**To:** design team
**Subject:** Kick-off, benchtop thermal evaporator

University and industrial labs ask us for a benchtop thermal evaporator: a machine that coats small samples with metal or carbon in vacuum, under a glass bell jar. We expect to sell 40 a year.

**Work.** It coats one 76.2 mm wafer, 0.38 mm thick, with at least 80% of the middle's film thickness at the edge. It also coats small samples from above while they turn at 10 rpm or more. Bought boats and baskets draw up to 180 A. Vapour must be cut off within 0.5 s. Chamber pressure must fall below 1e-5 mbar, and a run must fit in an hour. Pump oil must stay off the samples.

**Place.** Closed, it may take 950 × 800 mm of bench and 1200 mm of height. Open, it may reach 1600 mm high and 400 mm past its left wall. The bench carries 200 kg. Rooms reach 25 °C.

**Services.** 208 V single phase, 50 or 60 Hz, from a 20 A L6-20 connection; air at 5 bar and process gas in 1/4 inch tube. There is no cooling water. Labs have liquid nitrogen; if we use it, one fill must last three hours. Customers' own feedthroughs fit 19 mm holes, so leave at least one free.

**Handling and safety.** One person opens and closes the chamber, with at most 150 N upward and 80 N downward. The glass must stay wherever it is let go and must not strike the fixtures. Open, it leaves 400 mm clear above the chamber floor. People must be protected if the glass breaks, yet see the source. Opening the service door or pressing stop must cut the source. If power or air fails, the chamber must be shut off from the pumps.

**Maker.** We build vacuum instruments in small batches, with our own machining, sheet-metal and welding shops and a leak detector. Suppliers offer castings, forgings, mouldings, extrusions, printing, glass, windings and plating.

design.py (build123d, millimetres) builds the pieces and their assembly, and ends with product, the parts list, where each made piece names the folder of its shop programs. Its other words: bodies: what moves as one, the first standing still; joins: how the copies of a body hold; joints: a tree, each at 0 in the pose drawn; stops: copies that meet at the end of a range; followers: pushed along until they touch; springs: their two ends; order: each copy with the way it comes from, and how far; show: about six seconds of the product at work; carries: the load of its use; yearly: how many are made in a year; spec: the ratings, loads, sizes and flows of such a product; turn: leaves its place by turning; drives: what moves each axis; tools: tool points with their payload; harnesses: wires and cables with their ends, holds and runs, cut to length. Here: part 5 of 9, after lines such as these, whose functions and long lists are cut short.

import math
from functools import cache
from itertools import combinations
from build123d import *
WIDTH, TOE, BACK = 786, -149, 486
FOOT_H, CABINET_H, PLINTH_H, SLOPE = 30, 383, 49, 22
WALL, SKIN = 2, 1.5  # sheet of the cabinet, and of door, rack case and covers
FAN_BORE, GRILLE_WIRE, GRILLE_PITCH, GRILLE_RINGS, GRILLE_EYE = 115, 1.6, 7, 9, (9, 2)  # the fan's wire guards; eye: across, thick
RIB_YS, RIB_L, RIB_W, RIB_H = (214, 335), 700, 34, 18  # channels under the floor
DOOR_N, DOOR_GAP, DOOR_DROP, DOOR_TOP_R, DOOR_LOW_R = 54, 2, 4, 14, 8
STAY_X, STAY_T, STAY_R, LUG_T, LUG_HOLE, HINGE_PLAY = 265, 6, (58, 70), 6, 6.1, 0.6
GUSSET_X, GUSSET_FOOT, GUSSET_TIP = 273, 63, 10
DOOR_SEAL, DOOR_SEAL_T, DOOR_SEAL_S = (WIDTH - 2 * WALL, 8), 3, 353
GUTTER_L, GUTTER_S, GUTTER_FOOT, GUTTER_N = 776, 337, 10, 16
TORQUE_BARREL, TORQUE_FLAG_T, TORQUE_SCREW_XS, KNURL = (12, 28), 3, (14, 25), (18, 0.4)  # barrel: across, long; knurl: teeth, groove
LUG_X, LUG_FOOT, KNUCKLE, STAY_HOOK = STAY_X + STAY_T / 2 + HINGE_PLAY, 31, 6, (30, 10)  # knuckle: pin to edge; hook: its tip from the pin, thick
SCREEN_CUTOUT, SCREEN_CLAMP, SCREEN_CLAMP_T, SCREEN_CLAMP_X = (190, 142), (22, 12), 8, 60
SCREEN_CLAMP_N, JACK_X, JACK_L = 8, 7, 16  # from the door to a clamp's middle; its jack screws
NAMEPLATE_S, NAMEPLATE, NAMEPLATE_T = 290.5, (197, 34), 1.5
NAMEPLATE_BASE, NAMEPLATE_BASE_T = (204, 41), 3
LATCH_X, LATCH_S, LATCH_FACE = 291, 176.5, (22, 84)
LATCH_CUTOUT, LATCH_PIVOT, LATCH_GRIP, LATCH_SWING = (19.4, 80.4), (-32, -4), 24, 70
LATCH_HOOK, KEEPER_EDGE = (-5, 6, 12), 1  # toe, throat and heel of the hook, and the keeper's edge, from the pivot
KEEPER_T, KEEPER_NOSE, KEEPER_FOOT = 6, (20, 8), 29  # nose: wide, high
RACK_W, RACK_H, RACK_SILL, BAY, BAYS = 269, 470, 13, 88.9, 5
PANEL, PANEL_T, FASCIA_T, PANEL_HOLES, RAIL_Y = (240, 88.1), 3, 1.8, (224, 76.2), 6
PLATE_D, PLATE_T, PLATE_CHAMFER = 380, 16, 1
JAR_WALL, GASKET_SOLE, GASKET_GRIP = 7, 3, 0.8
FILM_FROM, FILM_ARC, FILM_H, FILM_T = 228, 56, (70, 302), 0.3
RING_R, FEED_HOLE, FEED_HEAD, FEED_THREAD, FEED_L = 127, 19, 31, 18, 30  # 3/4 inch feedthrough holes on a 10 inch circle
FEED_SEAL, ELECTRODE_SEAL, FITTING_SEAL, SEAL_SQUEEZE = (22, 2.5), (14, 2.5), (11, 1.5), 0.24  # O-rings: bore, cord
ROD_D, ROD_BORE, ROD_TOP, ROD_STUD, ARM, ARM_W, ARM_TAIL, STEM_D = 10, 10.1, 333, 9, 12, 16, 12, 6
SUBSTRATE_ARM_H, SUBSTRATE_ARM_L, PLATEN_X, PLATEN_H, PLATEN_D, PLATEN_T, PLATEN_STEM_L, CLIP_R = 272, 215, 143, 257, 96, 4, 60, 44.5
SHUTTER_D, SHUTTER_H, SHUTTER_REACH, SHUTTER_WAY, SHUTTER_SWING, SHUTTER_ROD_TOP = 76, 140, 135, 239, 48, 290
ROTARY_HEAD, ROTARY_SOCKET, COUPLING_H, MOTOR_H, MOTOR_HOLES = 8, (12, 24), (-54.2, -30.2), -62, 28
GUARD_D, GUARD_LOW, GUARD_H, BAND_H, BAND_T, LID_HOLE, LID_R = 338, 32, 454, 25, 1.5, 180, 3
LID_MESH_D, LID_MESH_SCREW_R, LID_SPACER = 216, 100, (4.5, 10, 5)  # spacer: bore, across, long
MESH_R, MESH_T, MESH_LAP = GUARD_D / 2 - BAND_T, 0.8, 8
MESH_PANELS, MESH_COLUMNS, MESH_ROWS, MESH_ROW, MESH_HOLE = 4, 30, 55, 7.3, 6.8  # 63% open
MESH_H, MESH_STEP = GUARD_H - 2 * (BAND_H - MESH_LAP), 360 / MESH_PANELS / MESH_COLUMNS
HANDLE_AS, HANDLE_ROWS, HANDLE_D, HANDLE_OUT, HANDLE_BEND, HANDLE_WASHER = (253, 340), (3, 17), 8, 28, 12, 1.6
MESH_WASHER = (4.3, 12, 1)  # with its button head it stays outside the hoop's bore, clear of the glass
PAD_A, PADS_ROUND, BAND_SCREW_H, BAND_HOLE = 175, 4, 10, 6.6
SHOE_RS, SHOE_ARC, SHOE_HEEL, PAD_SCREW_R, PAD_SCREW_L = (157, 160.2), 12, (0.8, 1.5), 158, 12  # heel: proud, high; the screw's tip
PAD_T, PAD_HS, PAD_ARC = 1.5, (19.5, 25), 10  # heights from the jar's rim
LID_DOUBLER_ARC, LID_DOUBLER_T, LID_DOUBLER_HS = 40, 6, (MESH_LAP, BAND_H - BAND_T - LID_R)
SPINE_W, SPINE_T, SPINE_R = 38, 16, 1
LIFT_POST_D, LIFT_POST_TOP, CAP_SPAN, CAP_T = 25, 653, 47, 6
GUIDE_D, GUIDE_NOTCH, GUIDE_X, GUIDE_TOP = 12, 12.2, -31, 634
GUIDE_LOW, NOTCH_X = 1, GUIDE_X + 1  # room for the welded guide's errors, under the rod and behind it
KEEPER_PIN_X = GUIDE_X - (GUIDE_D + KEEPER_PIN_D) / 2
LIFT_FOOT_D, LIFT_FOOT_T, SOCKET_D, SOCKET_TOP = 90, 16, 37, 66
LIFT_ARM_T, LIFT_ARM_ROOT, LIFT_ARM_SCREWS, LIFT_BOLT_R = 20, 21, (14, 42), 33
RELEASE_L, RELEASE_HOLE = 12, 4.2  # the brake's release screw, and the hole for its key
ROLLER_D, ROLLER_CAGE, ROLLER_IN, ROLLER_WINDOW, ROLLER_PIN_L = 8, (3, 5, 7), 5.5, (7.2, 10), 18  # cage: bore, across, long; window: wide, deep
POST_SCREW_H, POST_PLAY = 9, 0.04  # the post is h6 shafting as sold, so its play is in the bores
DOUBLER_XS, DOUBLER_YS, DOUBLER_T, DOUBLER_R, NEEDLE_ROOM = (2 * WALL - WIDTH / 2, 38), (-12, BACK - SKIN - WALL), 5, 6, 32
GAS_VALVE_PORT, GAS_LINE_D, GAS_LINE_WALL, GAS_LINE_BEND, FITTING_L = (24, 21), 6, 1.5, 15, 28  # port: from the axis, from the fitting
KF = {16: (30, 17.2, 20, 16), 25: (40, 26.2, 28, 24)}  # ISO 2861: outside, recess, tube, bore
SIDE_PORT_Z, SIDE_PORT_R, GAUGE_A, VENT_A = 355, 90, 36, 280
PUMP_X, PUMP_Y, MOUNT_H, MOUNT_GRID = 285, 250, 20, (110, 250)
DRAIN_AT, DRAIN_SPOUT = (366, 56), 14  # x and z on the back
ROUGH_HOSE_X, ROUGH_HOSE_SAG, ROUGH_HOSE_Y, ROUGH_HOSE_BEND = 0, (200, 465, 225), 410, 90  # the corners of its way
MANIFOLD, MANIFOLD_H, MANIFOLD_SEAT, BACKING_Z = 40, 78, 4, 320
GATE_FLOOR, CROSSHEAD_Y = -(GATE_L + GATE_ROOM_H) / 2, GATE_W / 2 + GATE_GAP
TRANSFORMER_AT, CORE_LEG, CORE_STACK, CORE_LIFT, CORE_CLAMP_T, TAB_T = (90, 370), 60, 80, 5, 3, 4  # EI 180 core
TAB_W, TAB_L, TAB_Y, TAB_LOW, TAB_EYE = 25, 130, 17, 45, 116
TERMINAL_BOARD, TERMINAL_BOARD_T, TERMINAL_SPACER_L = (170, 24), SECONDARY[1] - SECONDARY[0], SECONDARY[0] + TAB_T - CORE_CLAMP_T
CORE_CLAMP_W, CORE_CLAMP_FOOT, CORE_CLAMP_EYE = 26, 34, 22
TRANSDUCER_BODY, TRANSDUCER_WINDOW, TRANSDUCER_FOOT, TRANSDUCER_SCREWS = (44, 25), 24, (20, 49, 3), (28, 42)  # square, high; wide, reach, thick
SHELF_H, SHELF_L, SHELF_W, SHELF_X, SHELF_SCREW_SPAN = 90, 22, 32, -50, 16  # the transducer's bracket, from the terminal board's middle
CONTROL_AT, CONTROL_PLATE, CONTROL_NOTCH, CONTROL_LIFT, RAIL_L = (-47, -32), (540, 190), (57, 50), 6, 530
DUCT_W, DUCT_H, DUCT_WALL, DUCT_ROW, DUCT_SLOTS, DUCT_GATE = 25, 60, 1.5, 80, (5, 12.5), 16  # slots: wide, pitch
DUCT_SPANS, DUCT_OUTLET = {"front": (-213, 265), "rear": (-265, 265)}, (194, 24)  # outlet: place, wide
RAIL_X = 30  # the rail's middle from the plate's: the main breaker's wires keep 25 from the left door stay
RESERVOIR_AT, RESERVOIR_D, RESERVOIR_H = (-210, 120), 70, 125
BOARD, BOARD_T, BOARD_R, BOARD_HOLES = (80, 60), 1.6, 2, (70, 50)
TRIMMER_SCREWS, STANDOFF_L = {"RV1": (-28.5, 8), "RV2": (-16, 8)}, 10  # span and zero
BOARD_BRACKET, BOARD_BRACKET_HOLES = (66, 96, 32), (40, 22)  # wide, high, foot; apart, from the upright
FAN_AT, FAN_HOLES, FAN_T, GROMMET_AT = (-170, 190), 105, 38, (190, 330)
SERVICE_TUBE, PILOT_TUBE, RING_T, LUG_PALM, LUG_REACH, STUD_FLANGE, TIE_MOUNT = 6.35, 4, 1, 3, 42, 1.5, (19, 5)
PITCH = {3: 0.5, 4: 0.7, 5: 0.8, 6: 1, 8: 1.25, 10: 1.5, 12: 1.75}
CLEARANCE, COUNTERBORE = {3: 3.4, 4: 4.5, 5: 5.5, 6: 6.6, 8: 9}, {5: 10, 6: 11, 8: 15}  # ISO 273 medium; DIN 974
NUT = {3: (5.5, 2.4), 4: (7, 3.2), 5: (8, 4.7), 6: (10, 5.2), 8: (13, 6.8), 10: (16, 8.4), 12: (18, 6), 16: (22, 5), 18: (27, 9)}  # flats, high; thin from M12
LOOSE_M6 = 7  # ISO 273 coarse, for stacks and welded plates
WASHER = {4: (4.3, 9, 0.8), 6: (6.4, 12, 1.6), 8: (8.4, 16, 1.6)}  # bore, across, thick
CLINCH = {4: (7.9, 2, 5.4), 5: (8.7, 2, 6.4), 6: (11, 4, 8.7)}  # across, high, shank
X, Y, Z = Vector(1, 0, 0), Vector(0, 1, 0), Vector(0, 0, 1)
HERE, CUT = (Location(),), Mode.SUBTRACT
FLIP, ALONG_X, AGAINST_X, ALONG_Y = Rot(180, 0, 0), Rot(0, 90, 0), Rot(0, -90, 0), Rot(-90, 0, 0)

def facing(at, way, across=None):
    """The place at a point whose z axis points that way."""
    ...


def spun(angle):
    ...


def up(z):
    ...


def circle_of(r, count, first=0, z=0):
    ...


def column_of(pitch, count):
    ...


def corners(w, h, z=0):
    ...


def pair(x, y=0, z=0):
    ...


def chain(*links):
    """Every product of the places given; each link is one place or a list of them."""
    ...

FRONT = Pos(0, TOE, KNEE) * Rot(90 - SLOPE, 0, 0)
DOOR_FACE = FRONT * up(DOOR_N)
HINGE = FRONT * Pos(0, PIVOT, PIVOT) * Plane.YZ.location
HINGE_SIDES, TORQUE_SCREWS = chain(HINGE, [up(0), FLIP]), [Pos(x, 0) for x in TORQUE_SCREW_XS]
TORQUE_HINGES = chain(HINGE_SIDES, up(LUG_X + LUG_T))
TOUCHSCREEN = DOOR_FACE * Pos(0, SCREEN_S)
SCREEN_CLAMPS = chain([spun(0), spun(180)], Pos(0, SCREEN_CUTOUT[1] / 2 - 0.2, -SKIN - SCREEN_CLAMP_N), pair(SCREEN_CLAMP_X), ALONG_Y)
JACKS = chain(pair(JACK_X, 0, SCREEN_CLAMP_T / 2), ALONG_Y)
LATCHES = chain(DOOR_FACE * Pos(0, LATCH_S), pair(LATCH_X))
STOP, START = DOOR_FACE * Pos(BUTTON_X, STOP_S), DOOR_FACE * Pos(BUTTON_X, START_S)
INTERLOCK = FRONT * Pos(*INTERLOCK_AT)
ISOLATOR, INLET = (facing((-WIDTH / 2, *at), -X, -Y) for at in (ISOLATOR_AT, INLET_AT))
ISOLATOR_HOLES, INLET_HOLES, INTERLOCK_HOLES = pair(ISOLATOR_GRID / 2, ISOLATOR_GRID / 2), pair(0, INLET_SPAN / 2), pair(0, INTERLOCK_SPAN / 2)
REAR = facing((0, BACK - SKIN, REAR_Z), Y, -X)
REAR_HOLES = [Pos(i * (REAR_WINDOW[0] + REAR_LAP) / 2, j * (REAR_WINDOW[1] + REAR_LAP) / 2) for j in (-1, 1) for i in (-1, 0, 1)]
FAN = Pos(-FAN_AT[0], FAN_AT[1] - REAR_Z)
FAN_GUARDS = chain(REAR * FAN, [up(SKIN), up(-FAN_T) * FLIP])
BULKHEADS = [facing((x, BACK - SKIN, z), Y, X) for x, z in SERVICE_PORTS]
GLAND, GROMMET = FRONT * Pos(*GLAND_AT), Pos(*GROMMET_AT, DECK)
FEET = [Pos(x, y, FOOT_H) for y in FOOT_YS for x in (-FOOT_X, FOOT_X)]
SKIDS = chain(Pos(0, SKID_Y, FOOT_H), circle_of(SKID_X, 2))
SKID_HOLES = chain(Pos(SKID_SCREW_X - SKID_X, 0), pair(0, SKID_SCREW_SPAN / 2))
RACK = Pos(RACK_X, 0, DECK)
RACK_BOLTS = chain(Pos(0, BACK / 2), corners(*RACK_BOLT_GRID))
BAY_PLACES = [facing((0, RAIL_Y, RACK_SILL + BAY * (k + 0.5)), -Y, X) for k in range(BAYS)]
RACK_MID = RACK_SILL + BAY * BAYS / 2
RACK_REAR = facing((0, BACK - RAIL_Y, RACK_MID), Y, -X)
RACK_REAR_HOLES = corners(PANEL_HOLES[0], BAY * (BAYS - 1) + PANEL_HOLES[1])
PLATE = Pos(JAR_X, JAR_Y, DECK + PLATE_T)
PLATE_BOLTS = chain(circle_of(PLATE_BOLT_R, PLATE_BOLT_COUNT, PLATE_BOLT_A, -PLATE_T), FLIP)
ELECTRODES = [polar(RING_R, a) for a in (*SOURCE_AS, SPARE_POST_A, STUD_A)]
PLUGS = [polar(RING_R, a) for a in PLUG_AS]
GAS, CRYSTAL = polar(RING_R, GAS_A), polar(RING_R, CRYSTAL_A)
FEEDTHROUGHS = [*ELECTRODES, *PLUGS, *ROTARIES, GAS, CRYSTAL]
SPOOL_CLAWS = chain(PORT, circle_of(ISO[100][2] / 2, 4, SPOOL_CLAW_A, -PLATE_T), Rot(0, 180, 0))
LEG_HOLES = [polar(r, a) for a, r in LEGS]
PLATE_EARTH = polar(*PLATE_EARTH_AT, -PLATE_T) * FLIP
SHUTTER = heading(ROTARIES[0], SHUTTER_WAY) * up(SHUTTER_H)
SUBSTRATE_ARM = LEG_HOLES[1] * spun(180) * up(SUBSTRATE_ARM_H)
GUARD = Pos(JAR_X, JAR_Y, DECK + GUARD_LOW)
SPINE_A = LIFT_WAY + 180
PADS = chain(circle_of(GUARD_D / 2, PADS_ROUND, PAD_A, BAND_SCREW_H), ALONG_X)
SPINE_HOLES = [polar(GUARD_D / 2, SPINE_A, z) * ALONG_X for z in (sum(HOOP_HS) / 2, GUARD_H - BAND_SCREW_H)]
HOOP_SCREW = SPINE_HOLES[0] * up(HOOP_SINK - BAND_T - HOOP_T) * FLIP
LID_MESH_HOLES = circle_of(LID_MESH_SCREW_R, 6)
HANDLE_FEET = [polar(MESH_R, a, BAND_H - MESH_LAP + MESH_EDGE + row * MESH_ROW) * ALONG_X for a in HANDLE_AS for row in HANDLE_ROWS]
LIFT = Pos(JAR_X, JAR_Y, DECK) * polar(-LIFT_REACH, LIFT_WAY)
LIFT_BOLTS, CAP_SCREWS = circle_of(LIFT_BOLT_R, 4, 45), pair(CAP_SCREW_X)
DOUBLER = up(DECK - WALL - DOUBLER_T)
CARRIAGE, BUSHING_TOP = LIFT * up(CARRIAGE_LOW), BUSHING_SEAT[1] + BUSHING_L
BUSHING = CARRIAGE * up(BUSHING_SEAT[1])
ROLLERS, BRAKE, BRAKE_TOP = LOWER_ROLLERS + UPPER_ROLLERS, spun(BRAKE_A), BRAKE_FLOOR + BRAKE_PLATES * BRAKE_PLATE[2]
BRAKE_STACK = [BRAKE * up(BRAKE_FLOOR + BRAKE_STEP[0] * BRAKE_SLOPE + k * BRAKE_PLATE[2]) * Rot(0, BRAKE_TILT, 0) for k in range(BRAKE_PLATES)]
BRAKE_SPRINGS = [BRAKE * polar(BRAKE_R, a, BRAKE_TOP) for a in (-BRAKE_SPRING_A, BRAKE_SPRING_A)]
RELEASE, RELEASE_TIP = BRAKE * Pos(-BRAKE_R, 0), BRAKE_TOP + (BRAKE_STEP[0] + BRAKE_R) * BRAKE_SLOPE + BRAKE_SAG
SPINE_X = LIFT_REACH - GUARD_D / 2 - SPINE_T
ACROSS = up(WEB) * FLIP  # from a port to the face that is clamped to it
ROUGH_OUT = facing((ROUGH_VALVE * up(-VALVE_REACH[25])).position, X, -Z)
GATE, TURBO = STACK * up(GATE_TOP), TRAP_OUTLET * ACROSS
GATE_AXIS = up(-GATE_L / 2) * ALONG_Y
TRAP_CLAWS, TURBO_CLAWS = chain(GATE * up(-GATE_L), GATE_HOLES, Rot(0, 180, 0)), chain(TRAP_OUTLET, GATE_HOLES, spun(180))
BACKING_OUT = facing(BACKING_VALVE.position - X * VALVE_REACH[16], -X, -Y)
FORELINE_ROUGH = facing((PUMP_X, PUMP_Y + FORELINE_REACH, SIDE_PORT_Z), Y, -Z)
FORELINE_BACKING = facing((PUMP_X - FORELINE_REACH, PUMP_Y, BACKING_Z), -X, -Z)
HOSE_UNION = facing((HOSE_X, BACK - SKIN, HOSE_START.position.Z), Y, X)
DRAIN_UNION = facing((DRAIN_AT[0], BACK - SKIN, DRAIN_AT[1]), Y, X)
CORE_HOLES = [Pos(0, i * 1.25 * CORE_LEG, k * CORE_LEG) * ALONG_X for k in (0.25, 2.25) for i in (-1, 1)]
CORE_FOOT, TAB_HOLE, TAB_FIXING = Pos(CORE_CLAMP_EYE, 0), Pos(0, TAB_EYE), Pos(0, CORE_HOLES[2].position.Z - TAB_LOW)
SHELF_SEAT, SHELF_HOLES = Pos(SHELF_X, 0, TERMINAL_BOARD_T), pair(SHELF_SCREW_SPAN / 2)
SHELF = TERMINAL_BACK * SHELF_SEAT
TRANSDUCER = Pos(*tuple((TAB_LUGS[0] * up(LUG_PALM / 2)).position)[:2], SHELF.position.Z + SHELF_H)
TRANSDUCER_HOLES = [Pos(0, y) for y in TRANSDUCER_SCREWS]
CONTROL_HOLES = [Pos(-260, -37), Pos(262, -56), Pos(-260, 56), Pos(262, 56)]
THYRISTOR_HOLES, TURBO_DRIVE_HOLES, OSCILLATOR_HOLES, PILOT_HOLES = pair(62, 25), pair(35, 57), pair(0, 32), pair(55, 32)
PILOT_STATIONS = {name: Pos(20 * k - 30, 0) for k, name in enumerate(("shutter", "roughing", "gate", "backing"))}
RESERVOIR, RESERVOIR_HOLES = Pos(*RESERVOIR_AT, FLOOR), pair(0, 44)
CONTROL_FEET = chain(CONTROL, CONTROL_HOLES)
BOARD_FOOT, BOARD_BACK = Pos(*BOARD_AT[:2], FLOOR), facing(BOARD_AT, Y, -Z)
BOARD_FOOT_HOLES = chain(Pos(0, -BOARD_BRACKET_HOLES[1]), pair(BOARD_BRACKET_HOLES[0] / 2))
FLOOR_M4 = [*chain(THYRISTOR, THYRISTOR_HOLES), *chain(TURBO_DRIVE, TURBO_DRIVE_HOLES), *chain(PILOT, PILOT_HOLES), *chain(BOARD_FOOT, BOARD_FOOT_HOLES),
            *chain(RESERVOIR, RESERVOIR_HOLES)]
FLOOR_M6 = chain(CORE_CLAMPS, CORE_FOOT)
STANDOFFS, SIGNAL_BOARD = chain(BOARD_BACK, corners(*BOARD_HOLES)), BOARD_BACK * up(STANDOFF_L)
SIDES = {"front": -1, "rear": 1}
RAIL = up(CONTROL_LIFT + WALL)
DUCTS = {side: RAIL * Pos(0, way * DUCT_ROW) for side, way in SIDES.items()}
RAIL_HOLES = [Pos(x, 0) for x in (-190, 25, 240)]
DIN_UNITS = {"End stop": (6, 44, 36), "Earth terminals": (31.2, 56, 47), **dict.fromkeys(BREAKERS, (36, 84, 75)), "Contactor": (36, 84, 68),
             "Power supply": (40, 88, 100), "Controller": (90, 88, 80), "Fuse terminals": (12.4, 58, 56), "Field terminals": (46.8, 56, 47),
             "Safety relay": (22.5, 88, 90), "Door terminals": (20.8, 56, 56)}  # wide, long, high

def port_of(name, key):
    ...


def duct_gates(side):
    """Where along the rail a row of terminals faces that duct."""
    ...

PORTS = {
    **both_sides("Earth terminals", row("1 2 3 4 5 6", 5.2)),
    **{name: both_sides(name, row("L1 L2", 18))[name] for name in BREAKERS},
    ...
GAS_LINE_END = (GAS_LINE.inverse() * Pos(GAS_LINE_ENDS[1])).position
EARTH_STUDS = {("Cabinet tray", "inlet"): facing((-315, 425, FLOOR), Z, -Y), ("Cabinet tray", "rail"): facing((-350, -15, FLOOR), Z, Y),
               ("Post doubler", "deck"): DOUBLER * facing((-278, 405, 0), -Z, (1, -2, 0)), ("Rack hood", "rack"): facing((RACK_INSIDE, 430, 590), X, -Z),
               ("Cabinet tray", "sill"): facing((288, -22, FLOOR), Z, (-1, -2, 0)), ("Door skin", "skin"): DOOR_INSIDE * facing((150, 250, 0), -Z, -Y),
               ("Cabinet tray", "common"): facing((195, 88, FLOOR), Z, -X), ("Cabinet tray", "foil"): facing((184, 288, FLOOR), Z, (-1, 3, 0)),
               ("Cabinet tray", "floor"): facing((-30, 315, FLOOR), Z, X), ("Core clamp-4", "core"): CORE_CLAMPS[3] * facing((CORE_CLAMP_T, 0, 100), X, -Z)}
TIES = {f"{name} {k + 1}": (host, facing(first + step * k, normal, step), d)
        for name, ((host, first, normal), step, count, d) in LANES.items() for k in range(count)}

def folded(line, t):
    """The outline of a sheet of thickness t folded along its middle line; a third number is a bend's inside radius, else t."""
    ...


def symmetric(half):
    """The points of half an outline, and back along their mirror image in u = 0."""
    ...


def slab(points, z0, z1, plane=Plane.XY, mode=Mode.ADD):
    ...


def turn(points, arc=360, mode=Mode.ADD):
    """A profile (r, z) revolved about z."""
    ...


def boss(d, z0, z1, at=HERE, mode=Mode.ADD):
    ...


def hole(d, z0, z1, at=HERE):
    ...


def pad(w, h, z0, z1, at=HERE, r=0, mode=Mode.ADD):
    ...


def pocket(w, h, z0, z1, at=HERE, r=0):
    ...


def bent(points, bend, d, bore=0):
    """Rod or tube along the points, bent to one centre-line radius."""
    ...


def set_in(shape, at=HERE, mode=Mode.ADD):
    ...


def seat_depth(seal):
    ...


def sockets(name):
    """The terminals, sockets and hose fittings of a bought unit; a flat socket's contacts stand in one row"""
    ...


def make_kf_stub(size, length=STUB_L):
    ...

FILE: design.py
def make_hose(size, start, via, end, bend):
    """Corrugated stainless hose from one port to another, drawn smooth"""
    _, _, tube, bore = KF[size]
    ends = [start.inverse() * port * ACROSS for port in (start, end)]
    necks = [(at * up(-14)).position for at in ends]
    run, stub = bent([necks[0], *((start.inverse() * Pos(p)).position for p in via), necks[1]], bend, tube - 1, tube - 1.6), make_kf_stub(size, 15)
    with BuildPart() as hose:
        add(run)
        set_in(stub, ends)
    return hose.part


def make_roughing_hose():
    """500 from face to face: it hangs in a loop, 74 longer than the level way, which keeps the pump's shaking from the chamber."""
    way = [(ROUGH_HOSE_X, ROUGH_OUT.position.Y, SIDE_PORT_Z), ROUGH_HOSE_SAG, (PUMP_X, ROUGH_HOSE_Y, SIDE_PORT_Z)]
    return make_hose(25, ROUGH_OUT, way, FORELINE_ROUGH, ROUGH_HOSE_BEND)


def make_backing_hose():
    corner = BACKING_OUT.position - X * 88
    return make_hose(16, BACKING_OUT, [corner, (corner.X, PUMP_Y, BACKING_Z)], FORELINE_BACKING, 65)


# ---------------------------------------------------------------- source supply and controls

def make_core_e():
    a = CORE_LEG
    with BuildPart() as core:
        pad(CORE_STACK, 3 * a, 0, 2 * a)
        pocket(CORE_STACK, a / 2, a / 2, 2 * a, pair(0, 0.75 * a))
        hole(LOOSE_M6, -CORE_STACK, CORE_STACK, CORE_HOLES[:2])
    return core.part


def make_core_yoke():
    a = CORE_LEG
    with BuildPart() as yoke:
        pad(CORE_STACK, 3 * a, 2 * a, 2.5 * a)
        hole(LOOSE_M6, -CORE_STACK, CORE_STACK, CORE_HOLES[2:])
    return yoke.part


def make_coil(build, margin, bulge=0):
    """Former, primary of round wire, barriers of aramid paper, earthed screen of one open turn of foil, or secondary of foil, which bulges over
    the tab at its start; the turns are drawn as one body"""
    inner, outer = build
    low, top, middle = CORE_LEG / 2 + margin, 2 * CORE_LEG - margin, Pos(-bulge / 2, 0)
    with BuildPart() as coil:
        pad(CORE_STACK + 2 * outer + bulge, CORE_LEG + 2 * outer, low, top, middle, outer)
        pocket(CORE_STACK + 2 * inner + bulge, CORE_LEG + 2 * inner, low, top, middle, inner)
    return coil.part


def make_cut_out():
    """Bimetal disc switch, bonded to the secondary, outside the barrier; it drops the source's contactor if the coil overheats."""
    with BuildPart() as switch:
        turn([(0, 0), (8, 0), (8, 4), (7.5, 4), (7.5, 11, 1), (0, 11)])
        sockets("Thermal cut-out")
    return switch.part


def make_secondary_tab():
    with BuildPart() as tab:
        slab([(-TAB_W / 2, 0), (TAB_W / 2, 0), (TAB_W / 2, TAB_L, 4), (-TAB_W / 2, TAB_L, 4)], 0, TAB_T)
        hole(CLEARANCE[8], 0, TAB_T, TAB_HOLE)
        hole(CLEARANCE[5], 0, TAB_T, TAB_FIXING)
    return tab.part


def make_terminal_board():
    """Lies between the two tabs, and takes the cables' pull and the spanner's torque to the core's upper bolts."""
    with BuildPart() as board:
        pad(*TERMINAL_BOARD, 0, TERMINAL_BOARD_T)
        hole(LOOSE_M6, 0, TERMINAL_BOARD_T, pair(CORE_HOLES[3].position.Y))
        hole(CLEARANCE[5], 0, TERMINAL_BOARD_T, pair(TAB_Y))
        hole(4, -TERMINAL_BOARD_T, 0, chain(SHELF_SEAT, SHELF_HOLES))
    return board.part


def make_transducer_bracket():
    """Stands on the terminal board; its shelf reaches back over the tabs."""
    mid, top = WALL / 2, SHELF_H - WALL / 2
    with BuildPart() as bracket:
        slab(folded([(-TERMINAL_BOARD[1] / 2, mid), (top, mid), (top, -SHELF_L)], WALL), -SHELF_W / 2, SHELF_W / 2, Plane.YZ)
        hole(CLEARANCE[4], 0, WALL, SHELF_HOLES)
        hole(CLINCH[4][2], -WALL, 0, chain(SHELF.inverse() * TRANSDUCER, TRANSDUCER_HOLES))
    return bracket.part


def make_current_transducer():
    """Closed round the first source cable. The controller shows its reading on the touchscreen and trims the thyristor to the amps that are set,
    whether a boat takes 2 V or carbon cord all 10; no current at full demand means a cracked boat or a loose clamp."""
    (side, high), (wide, reach, thick) = TRANSDUCER_BODY, TRANSDUCER_FOOT
    with BuildPart() as unit:
        pad(side, side, 0, high, r=8)
        pad(wide, reach, 0, thick, Pos(0, reach / 2), 3)
        hole(TRANSDUCER_WINDOW, 0, high)
        hole(CLEARANCE[4], 0, thick, TRANSDUCER_HOLES)
        sockets("Current transducer")
    return unit.part


def make_cable_lug(bore):
    """Tubular lug for 70 mm2; the cable leaves along x."""
    barrel = up(LUG_PALM / 2) * ALONG_X
    with BuildPart() as lug:
        slab([(-10.5, -10.5, 10), (15, -10.5), (20, -7), (20, 7), (15, 10.5), (-10.5, 10.5, 10)], 0, LUG_PALM)
        boss(16, 17, LUG_REACH, barrel)
        hole(bore, 0, LUG_PALM)
    return lug.part


def make_core_clamp():
    t = CORE_CLAMP_T
    with BuildPart() as clamp:
        slab(folded([(t / 2, CORE_LIFT + 2.5 * CORE_LEG), (t / 2, t / 2), (CORE_CLAMP_FOOT, t / 2)], t), -CORE_CLAMP_W / 2, CORE_CLAMP_W / 2, Plane.XZ)
        hole(CLEARANCE[6], 0, t, [up(CORE_LIFT + at.position.Z) * ALONG_X for at in CORE_HOLES[::2]])
        hole(LOOSE_M6, 0, t, CORE_FOOT)
    return clamp.part


def make_control_plate():
    """The notch clears the left door stay."""
    (x, y), (u, v) = (side / 2 for side in CONTROL_PLATE), CONTROL_NOTCH
    with BuildPart() as plate:
        slab([(x, -y, 4), (x, y, 4), (-x, y, 4), (-x, v - y, 4), (u - x, v - y, 4), (u - x, -y, 4)], 0, WALL)
        hole(CLEARANCE[4], 0, WALL, CONTROL_HOLES)
        hole(CLINCH[4][2], -WALL, 0, chain(up(-CONTROL_LIFT), [RAIL, *DUCTS.values()], RAIL_HOLES))
    return plate.part


def make_din_rail():
    """EN 60715, 35 x 7.5."""
    with BuildPart() as rail:
        slab(folded([(-17.5, 7), (-13, 7, 0.5), (-13, 0.5, 0.5), (13, 0.5, 0.5), (13, 7, 0.5), (17.5, 7)], 1),
             RAIL_X - RAIL_L / 2, RAIL_X + RAIL_L / 2, Plane.YZ)
        hole(CLEARANCE[4], 0, 1, RAIL_HOLES)
    return rail.part


def make_wire_duct(side):
    """Slotted trunking; fingers are broken out where a bundle leaves it."""
    (start, end), (slot, pitch), wall = DUCT_SPANS[side], DUCT_SLOTS, SIDES[side] * (DUCT_W - DUCT_WALL) / 2
    middle = Pos((start + end) / 2, 0)
    gates = {-wall: [(x, DUCT_GATE) for x in duct_gates(side)], wall: [DUCT_OUTLET] if side == "rear" else []}
    with BuildPart() as duct:
        pad(end - start, DUCT_W, 0, DUCT_H, middle)
        pocket(end - start, DUCT_W - 2 * DUCT_WALL, 1, DUCT_H, middle)
        pocket(end - start, 1, DUCT_H - 4, DUCT_H - 2.5, chain(middle, pair(0, DUCT_W / 2)))
        for y, openings in gates.items():
            slots = [start + pitch * k for k in range(1, int((end - start) / pitch))]
            pocket(slot, DUCT_WALL, 10, DUCT_H, [Pos(x, y) for x in slots if all(abs(x - at) > wide / 2 + slot for at, wide in openings)])
            for x, wide in openings:
                pocket(wide, DUCT_WALL, 10, DUCT_H, Pos(x, y))
        hole(CLEARANCE[4], 0, 1, RAIL_HOLES)
    return duct.part


def make_duct_cover(side):
    start, end = DUCT_SPANS[side]
    y, low = DUCT_W / 2, DUCT_H - 4
    half = [(y, DUCT_H), (y, low + 1.5), (y - 0.5, low + 1.5), (y, low), (y + 1, low), (y + 1, DUCT_H + 1.2)]
    with BuildPart() as cover:
        slab(symmetric(half), start, end, Plane.YZ)
    return cover.part


def rail_case(name):
    """Clips over the rail's lips; the wires enter its ends, under the screws in its shoulders. Gives its sizes."""
    wide, long, high = DIN_UNITS[name]
    y, shoulder = long / 2, 0.7 * high
    half = [(17.6, 7.5), (17.6, 6.5), (16.9, 6.5), (17.6, 3), (y, 3), (y, shoulder), (0.55 * y, shoulder), (0.55 * y, high)]
    slab(symmetric(half), -wide / 2, wide / 2, Plane.YZ)
    if name in PORTS:
        sockets(name)
        pins = [(at * pin).position for kind, at, pins in PORTS[name].values() if kind == "ferrule" for pin in pins.values()]
        hole(2.5, shoulder - 3, shoulder, [Pos(pin.X, pin.Y * (1.15 - pin.Z / 80)) for pin in pins])
    return wide, long, high


def make_end_stop():
    with BuildPart() as stop:
        _, _, high = rail_case("End stop")
        hole(4, high - 8, high)
    return stop.part


def make_terminals(name):
    """A row of single terminals, each with a shaft for a bridge."""
    poles = [Pos(x, 0) for x in sorted({pin.position.X for pin in PORTS[name]["rear"][2].values()})]
    with BuildPart() as block:
        wide, long, high = rail_case(name)
        pocket(0.4, long, high - 8, high, chain(poles[1:], Pos(-wide / len(poles) / 2, 0)))
        pocket(3, 6, high - 6, high, poles)
    return block.part


def make_breaker(name):
    """One toggle works both poles."""
    with BuildPart() as breaker:
        wide, _, high = rail_case(name)
        pocket(wide - 6, 22, high - 4, high)
        slab([(-4, high - 4), (4, high - 4), (10, high + 6, 1), (6, high + 8, 1)], 4 - wide / 2, wide / 2 - 4, Plane.YZ)
    return breaker.part


def make_contactor():
    """The armature's flag shows in a window."""
    with BuildPart() as contactor:
        _, _, high = rail_case("Contactor")
        pocket(14, 10, high - 3, high)
        pad(8, 4, high - 3, high - 0.5)
    return contactor.part


def make_power_supply():
    with BuildPart() as supply:
        wide, _, high = rail_case("Power supply")
        pocket(wide - 10, 2.5, high - 3, high, column_of(5, 8))
    return supply.part


def make_safety_relay():
    """With its three lamps."""
    with BuildPart() as relay:
        _, _, high = rail_case("Safety relay")
        hole(3, high - 1, high, column_of(8, 3))
    return relay.part


def make_controller():
    """With its display and four keys."""
    with BuildPart() as controller:
        wide, _, high = rail_case("Controller")
        pocket(wide / 2, 28, high - 1, high, Pos(-wide / 6, 0))
        pad(7, 7, high, high + 1.5, chain(Pos(0.3 * wide, 0), circle_of(10, 4)))
    return controller.part


def make_thyristor():
    """Phase-angle controller on its heat sink. A cold boat is nearly a short circuit, so its limit is set to 9.8 A, which is 200 A in the boat."""
    with BuildPart() as unit:
        pad(136, 76, 0, WALL)
        pad(110, 2.5, WALL, 44, [Pos(0, 9 * k) for k in range(-4, 5)])
        pad(110, 76, 44, 50)
        pad(96, 62, 50, 96, r=3)
        sockets("Thyristor")
        hole(CLEARANCE[4], 0, WALL, THYRISTOR_HOLES)
    return unit.part


def make_turbo_drive():
    with BuildPart() as unit:
        pad(90, 126, 0, WALL, r=3)
        pad(90, 100, WALL, 70, r=3)
        sockets("Turbo drive")
        hole(CLEARANCE[4], 0, WALL, TURBO_DRIVE_HOLES)
    return unit.part


def make_oscillator():
    with BuildPart() as unit:
        pad(28, 76, 0, WALL, r=3)
        pad(28, 52, WALL, 26, r=2)
        sockets("Oscillator")
        hole(CLEARANCE[4], 0, WALL, OSCILLATOR_HOLES)
    return unit.part


def make_pilot_valves():
    """Four spring-return solenoid pilots on a manifold: without current each shuts its valve. A throttle on each exhaust sets the strokes' speed."""
    with BuildPart() as unit:
        pad(130, 76, 0, WALL, r=3)
        pad(130, 50, WALL, 26)
        pad(16, 50, 26, 56, list(PILOT_STATIONS.values()), 2)
        boss(10, 25, 42, chain(Pos(0, 0, 14), pair(20), ALONG_Y))
        sockets("Pilot valves")
        hole(CLEARANCE[4], 0, WALL, PILOT_HOLES)
    return unit.part


def make_air_reservoir():
    """If the supply falls under 4 bar, the switch ahead of its non-return valve has the controller cut source and gas, shut the gate and stop
    the turbo pump. The stored 0.4 litre then fills the gate's cylinder at 3 bar, 380 N, and the cams keep the gate locked."""
    with BuildPart() as unit:
        pad(RESERVOIR_D, 102, 0, WALL, r=3)
        turn([(0, WALL), (RESERVOIR_D / 2 - 1, WALL), (RESERVOIR_D / 2 - 1, RESERVOIR_H, 8), (0, RESERVOIR_H)])
        pad(30, 40, RESERVOIR_H, RESERVOIR_H + 22, r=2)
        pad(22, 30, RESERVOIR_H + 22, RESERVOIR_H + 50, r=3)
        sockets("Air reservoir")
        hole(CLEARANCE[4], 0, WALL, RESERVOIR_HOLES)
    return unit.part


def make_gas_valve():
    """Its tube stub is swaged straight into the feedthrough's fitting, so without current it shuts the whole gas line off from the chamber."""
    with BuildPart() as valve:
        boss(SERVICE_TUBE, -16, 6)
        pad(20, 20, 6, 36, r=2)
        pad(28, 22, 10, 32, Pos(-24, 0), 3)
        sockets("Gas valve")
        hole(3, -16, GAS_VALVE_PORT[1] + 3)
        hole(2.5, -GAS_VALVE_PORT[0], 0, port_of("Gas valve", "in"))
    return valve.part

def make_gas_line():
    """Thick-walled tube from the needle valve to the gas valve. It holds 2 mL, which raise the jar to only 0.07 mbar when the valve opens."""
    drop, _, run = GAS_LINE_END
    return bent([(0, 0, 0), (0, 0, run - drop), (drop, 0, run), GAS_LINE_END], GAS_LINE_BEND, GAS_LINE_D, GAS_LINE_D - 2 * GAS_LINE_WALL)


def make_board_bracket():
    """Stands the signal board upright, with its trimmers and terminal screws toward the service opening."""
    (wide, high, foot), mid = BOARD_BRACKET, WALL / 2
    with BuildPart() as bracket:
        slab(folded([(-foot, mid), (mid, mid), (mid, high)], WALL), -wide / 2, wide / 2, Plane.YZ)
        hole(CLEARANCE[4], 0, WALL, BOARD_FOOT_HOLES)
        hole(4.2, 0, WALL, chain(BOARD_FOOT.inverse(), STANDOFFS))
    return bracket.part


def make_signal_board():
    """Turns the controller's 0 to 10 V into the thyristor's 4 to 20 mA."""
    with BuildPart() as board:
        pad(*BOARD, 0, BOARD_T, r=BOARD_R)
        hole(3.2, 0, BOARD_T, corners(*BOARD_HOLES))
    return board.part


# ---------------------------------------------------------------- pieces and their places

STEEL, PLATE_STEEL, INOX, ALUMINIUM = "steel DC01", "mild steel S235", "stainless steel 304", "aluminium 6061-T6"
COPPER, BRONZE, LAMINATION = "copper OFHC", "bronze CuAl10", "electrical steel M400-50A"
STAY_STEEL, SPRING_INOX, GUIDE_STEEL = "structural steel S355", "stainless spring steel 301", "stainless steel 17-4PH"  # 17-4PH as sold aged, H1025
SHAFTING, BELLOWS_STEEL, GALVANISED = "hardened shaft steel", "stainless steel 316L", "galvanised steel DX51D"
GREY, BRIGHT, POLISHED = "#d0d0cb paint", "stainless steel", "polished stainless steel"
BLACK, RED, YELLOW, PEEK_BROWN = "black plastic", "#d22d30 plastic", "#e6cf1c plastic", "#6e6658 plastic"

FAN_UNIT = "axial fan 120 x 38 with brushless motor, 24 V 6 W"
ISOLATOR_UNIT = "rotary isolator handle with detent, padlockable"
LATCH_UNIT = "flush over-centre lever latch 22 x 84"
HINGE_UNIT = "torque hinge 5 N m, barrel 12 x 28 with flag, knurled shaft 6"
SCREEN_UNIT = "touchscreen 5.7 inch, 24 V 10 W"
STOP_UNIT = "emergency stop switch 22 mm, twist to release"
START_UNIT = "push button switch 22 mm, spring return"
MONITOR_UNIT = "crystal thickness monitor, half rack 2U, 208 V 15 W"
SENSOR_UNIT = "sensor head with 6 MHz crystal"
NEEDLE_UNIT = "needle valve, panel mount, inlet 1/4 inch, outlet 6 mm"
ACTUATOR_UNIT = "pneumatic rotary actuator size 20, 0.7 N m at 5 bar"
MOTOR_UNIT = "gear motor 37 mm, 24 V 4 W, 20 rpm"
GATE_UNIT = "compact pneumatic cylinder 40 x 80 with long ground stainless rod, vacuum grease and position switches"
BEARING_UNIT = "stainless ball bearing 686, 6 x 13 x 5, vacuum greased"
TURBO_UNIT = "turbomolecular pump 65 L/s ISO-K 63 with 110 W motor"
PUMP_UNIT = "two-stage vane pump 5.1 m3/h with motor 208 V 450 W"


def thread(outside, d, z0, z1, at, pitch):
    ends = [[[round(v, 3) for v in (place * up(z)).position] for z in (z0, z1)] for place in chain(at)]
    return [{"male": outside, "d": d, "pitch": pitch or PITCH.get(d, 1.5), "from": a, "to": b} for a, b in ends]


def male(d, z0, z1, at=HERE, pitch=None):
    return thread(True, d, z0, z1, at, pitch)


def female(d, z0, z1, at=HERE, pitch=None):
    return thread(False, d, z0, z1, at, pitch)


def given(**words):
    return {word: value for word, value in words.items() if value}


def made(material, finish, threads=None):
    return given(material=material, finish=finish, threads=threads)


def bought(name, finish=None, material=None):
    return given(bought=name, finish=finish, material=material)


def o_ring(seal):
    return bought("ORING {}x{}".format(*seal), material="rubber FKM")


def unit(name, finish, material, grams, threads=None):
    return given(bought=name, finish=finish, material=material, grams=grams, threads=threads)


def grub(at, d, length):
    """A screw of that length whose tip bears from -x on a rod of diameter d."""
    return chain(at, AGAINST_X * up(d / 2 + length))


BEHIND = up(-WALL) * FLIP
STEM_COLLAR = PLATE * SUBSTRATE_ARM * Pos(PLATEN_X, 0, ARM + 5)
SHUTTER_HUB = PLATE * SHUTTER * Pos(SHUTTER_REACH, 0)
CROSSHEAD = GATE * GATE_AXIS * up(CROSSHEAD_Y)
CLAWS = chain(PLATE, SPOOL_CLAWS) + TRAP_CLAWS + TURBO_CLAWS
FEED_SHANK = male(FEED_THREAD, -12, -FEED_L)
DRIVE_THREADS = female(3, 0, -8, pair(0, MOTOR_HOLES / 2))
FEED_NUT = unit("thin nut ISO 8675 M18 x 1.5", BRIGHT, INOX, 25, female(FEED_THREAD, 0, NUT[FEED_THREAD][1]))
SET_SCREW = bought("ISO4026 M4x5", BRIGHT)
THUMB_SCREW = unit("knurled screw DIN 653 M4 x 10", BRIGHT, INOX, 7, male(4, 0, -10))
VENTED_PIN = unit("dowel pin 6 x 20 with vent flat", BRIGHT, INOX, 4)
EAR_CLIP = {**unit("ear type hose clip 17", BRIGHT, INOX, 2), "flexible": True}

PIECES = {
    # Cabinet
    "Cabinet shell": (HERE, made(STEEL, GREY)),
    "Cabinet tray": (HERE, made(STEEL, GREY)),
    "Floor rib": ([Pos(0, y, FOOT_H) for y in RIB_YS], made(STEEL, GREY)),
    "Hinge lug": (chain(HINGE, [up(LUG_X), up(-LUG_X - LUG_T)]), made(PLATE_STEEL, GREY)),
    "Sill gusset": (pair(GUSSET_X), made(PLATE_STEEL, GREY)),
    "Gutter": (FRONT * Pos(0, GUTTER_S), made(STEEL, GREY)),
    "Latch keeper": (chain(FRONT * Pos(0, LATCH_S + LATCH_PIVOT[0] + KEEPER_EDGE - KEEPER_T / 2), circle_of(LATCH_X, 2, 180)), made(PLATE_STEEL, GREY)),
    "Rear nut": (chain(REAR, REAR_HOLES, BEHIND), bought("CLINCH M4")),
    "Switch nut": (chain(INTERLOCK, INTERLOCK_HOLES, BEHIND), bought("CLINCH M4")),
    "Floor nut": (chain(CONTROL_FEET + FLOOR_M4, BEHIND), bought("CLINCH M4")),
    "Deck nut": (chain(RACK, RACK_BOLTS, BEHIND), bought("CLINCH M5")),
    "Transformer nut": (chain(FLOOR_M6, BEHIND), bought("CLINCH M6")),
    "Standoff": (STANDOFFS, bought(f"STANDOFF M3x{STANDOFF_L}")),
    "Earth stud": (list(EARTH_STUDS.values()), unit("flanged earthing weld stud M5 x 12", "copper", "steel", 3, male(5, STUD_FLANGE, 12))),
    "Earth nut": (chain(list(EARTH_STUDS.values()), up(STUD_FLANGE + RING_T)),
                  unit("nut M5 with captive toothed washer", "zinc steel", "steel", 2, female(5, 0, 5.5))),
    "Foot": (FEET, unit("rubber foot 30 x 30 with M8 stud", "black rubber", "rubber", 50, male(8, 0, 14))),
    "Foot nut": (chain(FEET, up(WALL)), bought("ISO4032 M8")),
    "Skid": (SKIDS, made("pine", "pine")),
    "Skid screw": (chain(SKIDS, SKID_HOLES, up(WALL)), unit("hexagon head wood screw 5 x 25", "zinc steel", "steel", 4, male(5, 0, -25, pitch=-2.2))),
    "Rear panel": (REAR, made(STEEL, GREY)),
    "Rear screw": (chain(REAR, REAR_HOLES, up(SKIN)), unit("pan head screw M4 x 8 with captive toothed washer", "zinc steel", "steel", 2, male(4, 0, -7.2))),
    "Fan frame": (REAR * FAN, unit(FAN_UNIT, BLACK, "PBT", 170, female(4, 0, -FAN_T, corners(FAN_HOLES, FAN_HOLES)))),
    "Fan impeller": (REAR * FAN, unit(FAN_UNIT, BLACK, "PBT", 90)),
    "Fan guard": (FAN_GUARDS, unit("wire finger guard 120 x 120", "chrome", "steel", 35)),
    "Fan screw": (chain(FAN_GUARDS, corners(FAN_HOLES, FAN_HOLES, GRILLE_EYE[1])), bought("ISO7045 M4x12")),
    "Isolator": (ISOLATOR, unit("load-break switch 2 pole 25 A, finger-proof", "grey plastic", "PA6", 160, female(4, -WALL, -13, ISOLATOR_HOLES))),
    "Isolator bezel": (ISOLATOR, unit(ISOLATOR_UNIT, BLACK, "PA6", 35)),
    "Isolator handle": (ISOLATOR, unit(ISOLATOR_UNIT, RED, "PA6", 40)),
    "Hasp button": (ISOLATOR, unit(ISOLATOR_UNIT, "white plastic", "PA6", 1)),
    "Isolator legend": (ISOLATOR * up(8), unit("self-adhesive legend plate 63 x 63", YELLOW, "PC", 4)),
    "Isolator screw": (chain(ISOLATOR, ISOLATOR_HOLES, up(4)), bought("ISO7045 M4x16")),
    "Power inlet": (INLET, unit("flanged inlet NEMA L6-20, 250 V 20 A, with rear terminal cover", "white plastic", "PA6", 95)),
    "Inlet screw": (chain(INLET, INLET_HOLES, up(2.5)), bought("ISO7045 M4x10")),
    "Inlet nut": (chain(INLET, INLET_HOLES, BEHIND), bought("ISO4032 M4")),
    "Service union": (BULKHEADS, unit("bulkhead union for 1/4 inch tube", BRIGHT, INOX, 30, male(12, 0, -20))),
    "Union nut": (chain(BULKHEADS, BEHIND), bought("ISO4035 M12")),
    "Exhaust union": (HOSE_UNION, unit("bulkhead union for 12 mm hose", BRIGHT, INOX, 50, male(18, 0, -14))),
    "Exhaust nut": (chain(HOSE_UNION, BEHIND), FEED_NUT),
    "Drain union": (DRAIN_UNION, unit("bulkhead union for 12 mm hose, M10 x 1 port", BRIGHT, INOX, 80,
                                      male(18, 0, -14) + female(10, -2, -11, up(DRAIN_SPOUT), 1))),
    "Drain nut": (chain(DRAIN_UNION, BEHIND), FEED_NUT),
    "Drain seal": (DRAIN_UNION * up(DRAIN_SPOUT - seat_depth(FITTING_SEAL) / 2), o_ring(FITTING_SEAL)),
    "Drain plug": (DRAIN_UNION * up(DRAIN_SPOUT), unit("hexagon screw plug M10 x 1", "brass", "brass", 15, male(10, 0, -8, pitch=1))),
    "Grommet": (GROMMET, unit("grommet for a 40 mm hole", "black rubber", "rubber", 6)),
    "Door gland": (GLAND * BEHIND, bought("GLAND M16")),
    "Gland nut": (GLAND, unit("gland lock nut M16 x 1.5", BLACK, "PA6", 1.5, female(16, 0, NUT[16][1]))),
    "Tie mount": ([at for _, at, _ in TIES.values()], unit("adhesive cable tie mount 19 x 19", "white plastic", "PA6", 1)),
    # Door
    "Door skin": (HERE, made(STEEL, GREY)),
    "Door cheek": (pair((WIDTH - SKIN) / 2), made(STEEL, GREY)),
    "Door stay": (chain(HINGE, [up(x - STAY_T / 2) for x in (STAY_X, -STAY_X)]), made(STAY_STEEL, GREY)),
    "Hinge pin": (chain(HINGE_SIDES, up(STAY_X - STAY_T / 2)), unit(HINGE_UNIT, "steel", "hardened steel", 8)),
    "Torque hinge": (TORQUE_HINGES, unit(HINGE_UNIT, "zinc steel", "steel", 24)),
    "Hinge screw": (chain(TORQUE_HINGES, TORQUE_SCREWS, up(TORQUE_FLAG_T)), bought("ISO4762 M4x8")),
    "Latch housing": (LATCHES, unit(LATCH_UNIT, BLACK, "PA6", 20)),
    "Latch lever": (LATCHES, unit(LATCH_UNIT, BLACK, "PA6", 15)),
    "Touchscreen": (TOUCHSCREEN, unit(SCREEN_UNIT, BLACK, "ABS", 720, female(4, 0, -10, SCREEN_CLAMPS))),
    "Screen glass": (TOUCHSCREEN, unit(SCREEN_UNIT, "#3c444e plastic", "PET", 50)),
    "Screen clamp": (chain(TOUCHSCREEN, SCREEN_CLAMPS), made(ALUMINIUM, "aluminium")),
    "Screen screw": (chain(TOUCHSCREEN, SCREEN_CLAMPS, up(SCREEN_CLAMP_T)), bought("ISO4762 M4x16")),
    "Jack screw": (chain(TOUCHSCREEN, SCREEN_CLAMPS, JACKS, up(JACK_L - SCREEN_CLAMP_N)), bought(f"ISO4026 M4x{JACK_L}")),
    "Nameplate base": (DOOR_FACE * Pos(0, NAMEPLATE_S), made("acrylic", BLACK)),
    "Nameplate": (DOOR_FACE * Pos(0, NAMEPLATE_S, NAMEPLATE_BASE_T), made("acrylic", "white plastic")),
    "Stop legend": (STOP, unit("emergency stop legend disc", YELLOW, "PC", 2)),
    "Stop button": (STOP * up(0.5), unit(STOP_UNIT, "chrome", "zinc", 45, male(22, 0, -16))),
    "Stop mushroom": (STOP * up(0.5), unit(STOP_UNIT, RED, "PA6", 20)),
    "Start button": (START, unit(START_UNIT, "chrome", "zinc", 45, male(22, 0, -16))),
    "Start cap": (START, unit(START_UNIT, "#1f9a6c plastic", "PA6", 4)),
    "Contact block": (chain([STOP, START], up(-SKIN)), unit("contact block with fixing collar, 2 contacts 24 V 3 A", BLACK, "PA6", 35, female(22, 0, -17))),
    "Door switch": (INTERLOCK, unit("coded magnetic safety switch, 2 contacts 24 V 0.1 A", RED, "PBT", 30)),
    "Switch screw": (chain(INTERLOCK, INTERLOCK_HOLES, up(4)), bought("ISO7045 M4x8")),
    "Door magnet": (INTERLOCK * up(DOOR_N - SKIN - 10), unit("coded magnet actuator 20 x 18 x 10", RED, "PBT", 12)),
    "Door seal": (FRONT * Pos(0, DOOR_SEAL_S), unit("self-adhesive closed-cell silicone foam strip 8 x 3 x 782", "grey rubber", "foam", 5)),
    # Rack case
    "Rack hood": (RACK, made(STEEL, GREY)),
    "Rack side": (RACK, made(STEEL, GREY)),
    "Rack front": (RACK * facing((0, SKIN, RACK_H / 2), -Y, X), made(STEEL, GREY)),
    "Rack rail": (chain(RACK * Pos(0, BACK / 2, RACK_MID), [spun(0), spun(180)], [spun(0), Rot(0, 180, 0)], Pos(SKIN - RACK_W / 2, RAIL_Y - BACK / 2)),
                  made(PLATE_STEEL, GREY)),
    "Rack bolt": (chain(RACK, RACK_BOLTS, up(SKIN)), bought("ISO4762 M5x8")),
    "Blank panel": (chain(RACK, BAY_PLACES[:-1]), made("aluminium 5052-H32", "black paint")),
    "Monitor": (RACK * BAY_PLACES[-1], unit(MONITOR_UNIT, "black paint", "aluminium", 1700)),
    "Monitor keypad": (RACK * BAY_PLACES[-1], unit(MONITOR_UNIT, "#85868c plastic", "PET", 15)),
    "Monitor display": (RACK * BAY_PLACES[-1], unit(MONITOR_UNIT, "#4a1219 plastic", "acrylic", 15)),
    "Panel washer": (chain(RACK, BAY_PLACES, corners(*PANEL_HOLES, PANEL_T)), unit("nylon rack washer M5", BLACK, "PA6", 0.2)),
    "Panel screw": (chain(RACK, BAY_PLACES, corners(*PANEL_HOLES, PANEL_T + 1.5)), bought("ISO7045 M5x10", "chrome")),
    "Rack back": (RACK * RACK_REAR, made(STEEL, GREY)),
    "Rack back screw": (chain(RACK * RACK_REAR, RACK_REAR_HOLES, up(SKIN)), bought("ISO7045 M5x10")),
    # Jar, guard and lift
    "Bell jar": (PLATE * up(GASKET_SOLE), made("borosilicate glass 3.3", "clear")),
    "Jar gasket": (PLATE, made("rubber FKM", "#7a1a1e rubber")),
    "Window film": (PLATE * spun(FILM_FROM), made("polyimide film", "#c8901a translucent plastic")),
    "Guard mesh": (chain(GUARD, circle_of(0, MESH_PANELS, SPINE_A + MESH_STEP / 4, BAND_H - MESH_LAP)), made(INOX, BRIGHT)),
    "Guard band": (GUARD, made(INOX, POLISHED)),
    "Guard lid": (GUARD * up(GUARD_H - BAND_H), made(INOX, POLISHED)),
    "Lid doubler": (GUARD * up(GUARD_H - BAND_H) * spun(SPINE_A - LID_DOUBLER_ARC / 2), made(INOX, BRIGHT)),
    "Lid mesh": (GUARD * up(GUARD_H + LID_SPACER[2]), made(INOX, BRIGHT)),
    "Lid spacer": (chain(GUARD, LID_MESH_HOLES, up(GUARD_H)), unit("spacer 10 x 5 for M4", BRIGHT, INOX, 2.5)),
    "Lid mesh screw": (chain(GUARD, LID_MESH_HOLES, up(GUARD_H + LID_SPACER[2] + MESH_T)), bought("ISO7045 M4x12", BRIGHT)),
    "Lid mesh nut": (chain(GUARD, LID_MESH_HOLES, up(GUARD_H - BAND_T) * FLIP), bought("ISO4032 M4", BRIGHT)),
    "Guard hoop": (GUARD, made(INOX, BRIGHT)),
    "Hoop screw": (GUARD * HOOP_SCREW, bought("ISO10642 M6x16", BRIGHT)),
    "Hoop liner": (GUARD, {**unit("self-adhesive polyester tape 15 x 0.25", "white plastic", "PET", 5), "flexible": True}),
    "Pad screw": (chain(GUARD, PADS, up(PAD_SCREW_R + PAD_SCREW_L - GUARD_D / 2)),
                  unit("set screw ISO 4026 M6 x 12 with locking patch", "blackened steel", "steel", 2, male(6, 0, -PAD_SCREW_L))),
    "Jar shoe": (chain(PLATE, circle_of(0, PADS_ROUND, PAD_A - SHOE_ARC / 2, GASKET_SOLE)), made("PA12", BLACK)),
    "Jar pad": (chain(PLATE, circle_of(0, PADS_ROUND, PAD_A - PAD_ARC / 2, GASKET_SOLE)), made("foam", "black rubber")),
    "Guard handle": (chain(GUARD, HANDLE_FEET[::2], up(HANDLE_WASHER)), made(INOX, POLISHED)),
    "Handle washer": (chain(GUARD, HANDLE_FEET), unit("heavy washer DIN 7349 M4", BRIGHT, INOX, 1.2)),
    "Mesh washer": (chain(GUARD, HANDLE_FEET, up(-MESH_T - 0.1) * FLIP), unit("large washer ISO 7093 M4", BRIGHT, INOX, 0.8)),
    "Handle screw": (chain(GUARD, HANDLE_FEET, up(-MESH_T - 0.1 - MESH_WASHER[2]) * FLIP),
                     unit("flanged button head screw ISO 7380-2 M4 x 10", BRIGHT, INOX, 1.6, male(4, 0, -10))),
    "Guard spine": (LIFT * Pos(SPINE_X, 0, GUARD_LOW), made(ALUMINIUM, "aluminium")),
    "Spine screw": (GUARD * SPINE_HOLES[1] * up(-BAND_T - LID_DOUBLER_T - 0.08) * FLIP, bought("ISO7380 M6x16", BRIGHT)),
    "Carriage": (CARRIAGE, made(INOX, BRIGHT)),
    "Lift arm": (CARRIAGE, made(INOX, BRIGHT)),
    "Lift arm screw": ([CARRIAGE * Pos(SPINE_X + SPINE_T / 2, 0, z) * ALONG_X for z in LIFT_ARM_SCREWS], bought("ISO4762 M6x20", BRIGHT)),
    "Lift bushing": (BUSHING, made(BRONZE, "bronze")),
    "Lower bushing": (BUSHING, made(BRONZE, "bronze")),
    "Brake plate": (chain(BUSHING, BRAKE_STACK), made("tool steel O1", "steel")),
    "Brake spring": (chain(BUSHING, BRAKE_SPRINGS), made("spring steel", "steel")),
    "Release screw": (BUSHING * RELEASE * up(RELEASE_TIP + RELEASE_L),
                      unit("set screw ISO 4026 M4 x 12 with locking patch", "blackened steel", "steel", 1, male(4, 0, -RELEASE_L))),
    "Lift roller": (chain(BUSHING, ROLLERS, up(-ROLLER_CAGE[2] / 2)), made("bearing steel 100Cr6", "steel")),
    "Needle cage": (chain(BUSHING, ROLLERS, up(-ROLLER_CAGE[2] / 2)), unit("needle roller and cage assembly K 3 x 5 x 7, greased", "steel", "steel", 0.3)),
    "Roller pin": (chain(BUSHING, ROLLERS, up(-ROLLER_PIN_L / 2)), unit("hardened dowel pin ISO 8734 3 x 18", "steel", "steel", 1)),
    "Circlip": (CARRIAGE * up(BUSHING_TOP) * BRAKE * spun(180),  # its gap lets the key reach the release screw
                {**unit("internal circlip DIN 472 42 x 1.75", "blackened steel", "spring steel", 5), "flexible": True}),
    "Lift foot": (LIFT, made(INOX, BRIGHT)),
    "Lift post": (LIFT * up(LIFT_FOOT_T), made(SHAFTING, "polished steel")),
    "Post screw": (LIFT * up(POST_SCREW_H) * FLIP, bought("ISO4762 M8x20", BRIGHT)),
    "Guide rod": (LIFT * Pos(GUIDE_X, 0, GUIDE_LOW), made(GUIDE_STEEL, POLISHED)),
    "Guide set screw": (grub(LIFT * Pos(GUIDE_X, 0, LIFT_FOOT_T / 2), GUIDE_D, 8), bought("ISO4026 M5x8", "blackened steel")),
    "Lift cap": (LIFT * up(LIFT_POST_TOP), made(GUIDE_STEEL, BRIGHT)),
    "Cap screw": (chain(LIFT * up(LIFT_POST_TOP + CAP_T - 0.05), CAP_SCREWS), bought("ISO10642 M5x16", BRIGHT)),
    "Keeper pin": (LIFT * Pos(KEEPER_PIN_X, 0, LIFT_POST_TOP + CAP_T) * FLIP, made(GUIDE_STEEL, BRIGHT)),
    "Post doubler": (DOUBLER, made(PLATE_STEEL, GREY)),
    "Lift bolt": (chain(LIFT, LIFT_BOLTS, up(-DOUBLER_T) * BEHIND), bought("ISO4762 M8x16")),
    # Baseplate and feedthroughs
    "Baseplate": (PLATE, made(INOX, BRIGHT, female(6, 0, -10, LEG_HOLES[:2]))),
    "Baseplate washer": (chain(PLATE, PLATE_BOLTS, up(WALL + DOUBLER_T)), bought("ISO7089 M6", BRIGHT)),
    "Baseplate screw": (chain(PLATE, PLATE_BOLTS, up(WALL + DOUBLER_T + WASHER[6][2])), bought("ISO4762 M6x16", BRIGHT)),
    "Earth screw": (PLATE * PLATE_EARTH * up(RING_T), unit("cap screw M6 x 10 with captive toothed washer", BRIGHT, INOX, 5, male(6, 0, -9.2))),
    "Feedthrough seal": (chain(PLATE, FEEDTHROUGHS, up(-seat_depth(FEED_SEAL) / 2)), o_ring(FEED_SEAL)),
    "Feedthrough nut": (chain(PLATE, [*PLUGS, GAS, CRYSTAL], up(-PLATE_T) * FLIP), FEED_NUT),
    "Blank plug": (chain(PLATE, PLUGS), made(INOX, BRIGHT, FEED_SHANK)),
    "Insulator": (chain(PLATE, ELECTRODES), made("PEEK", PEEK_BROWN)),
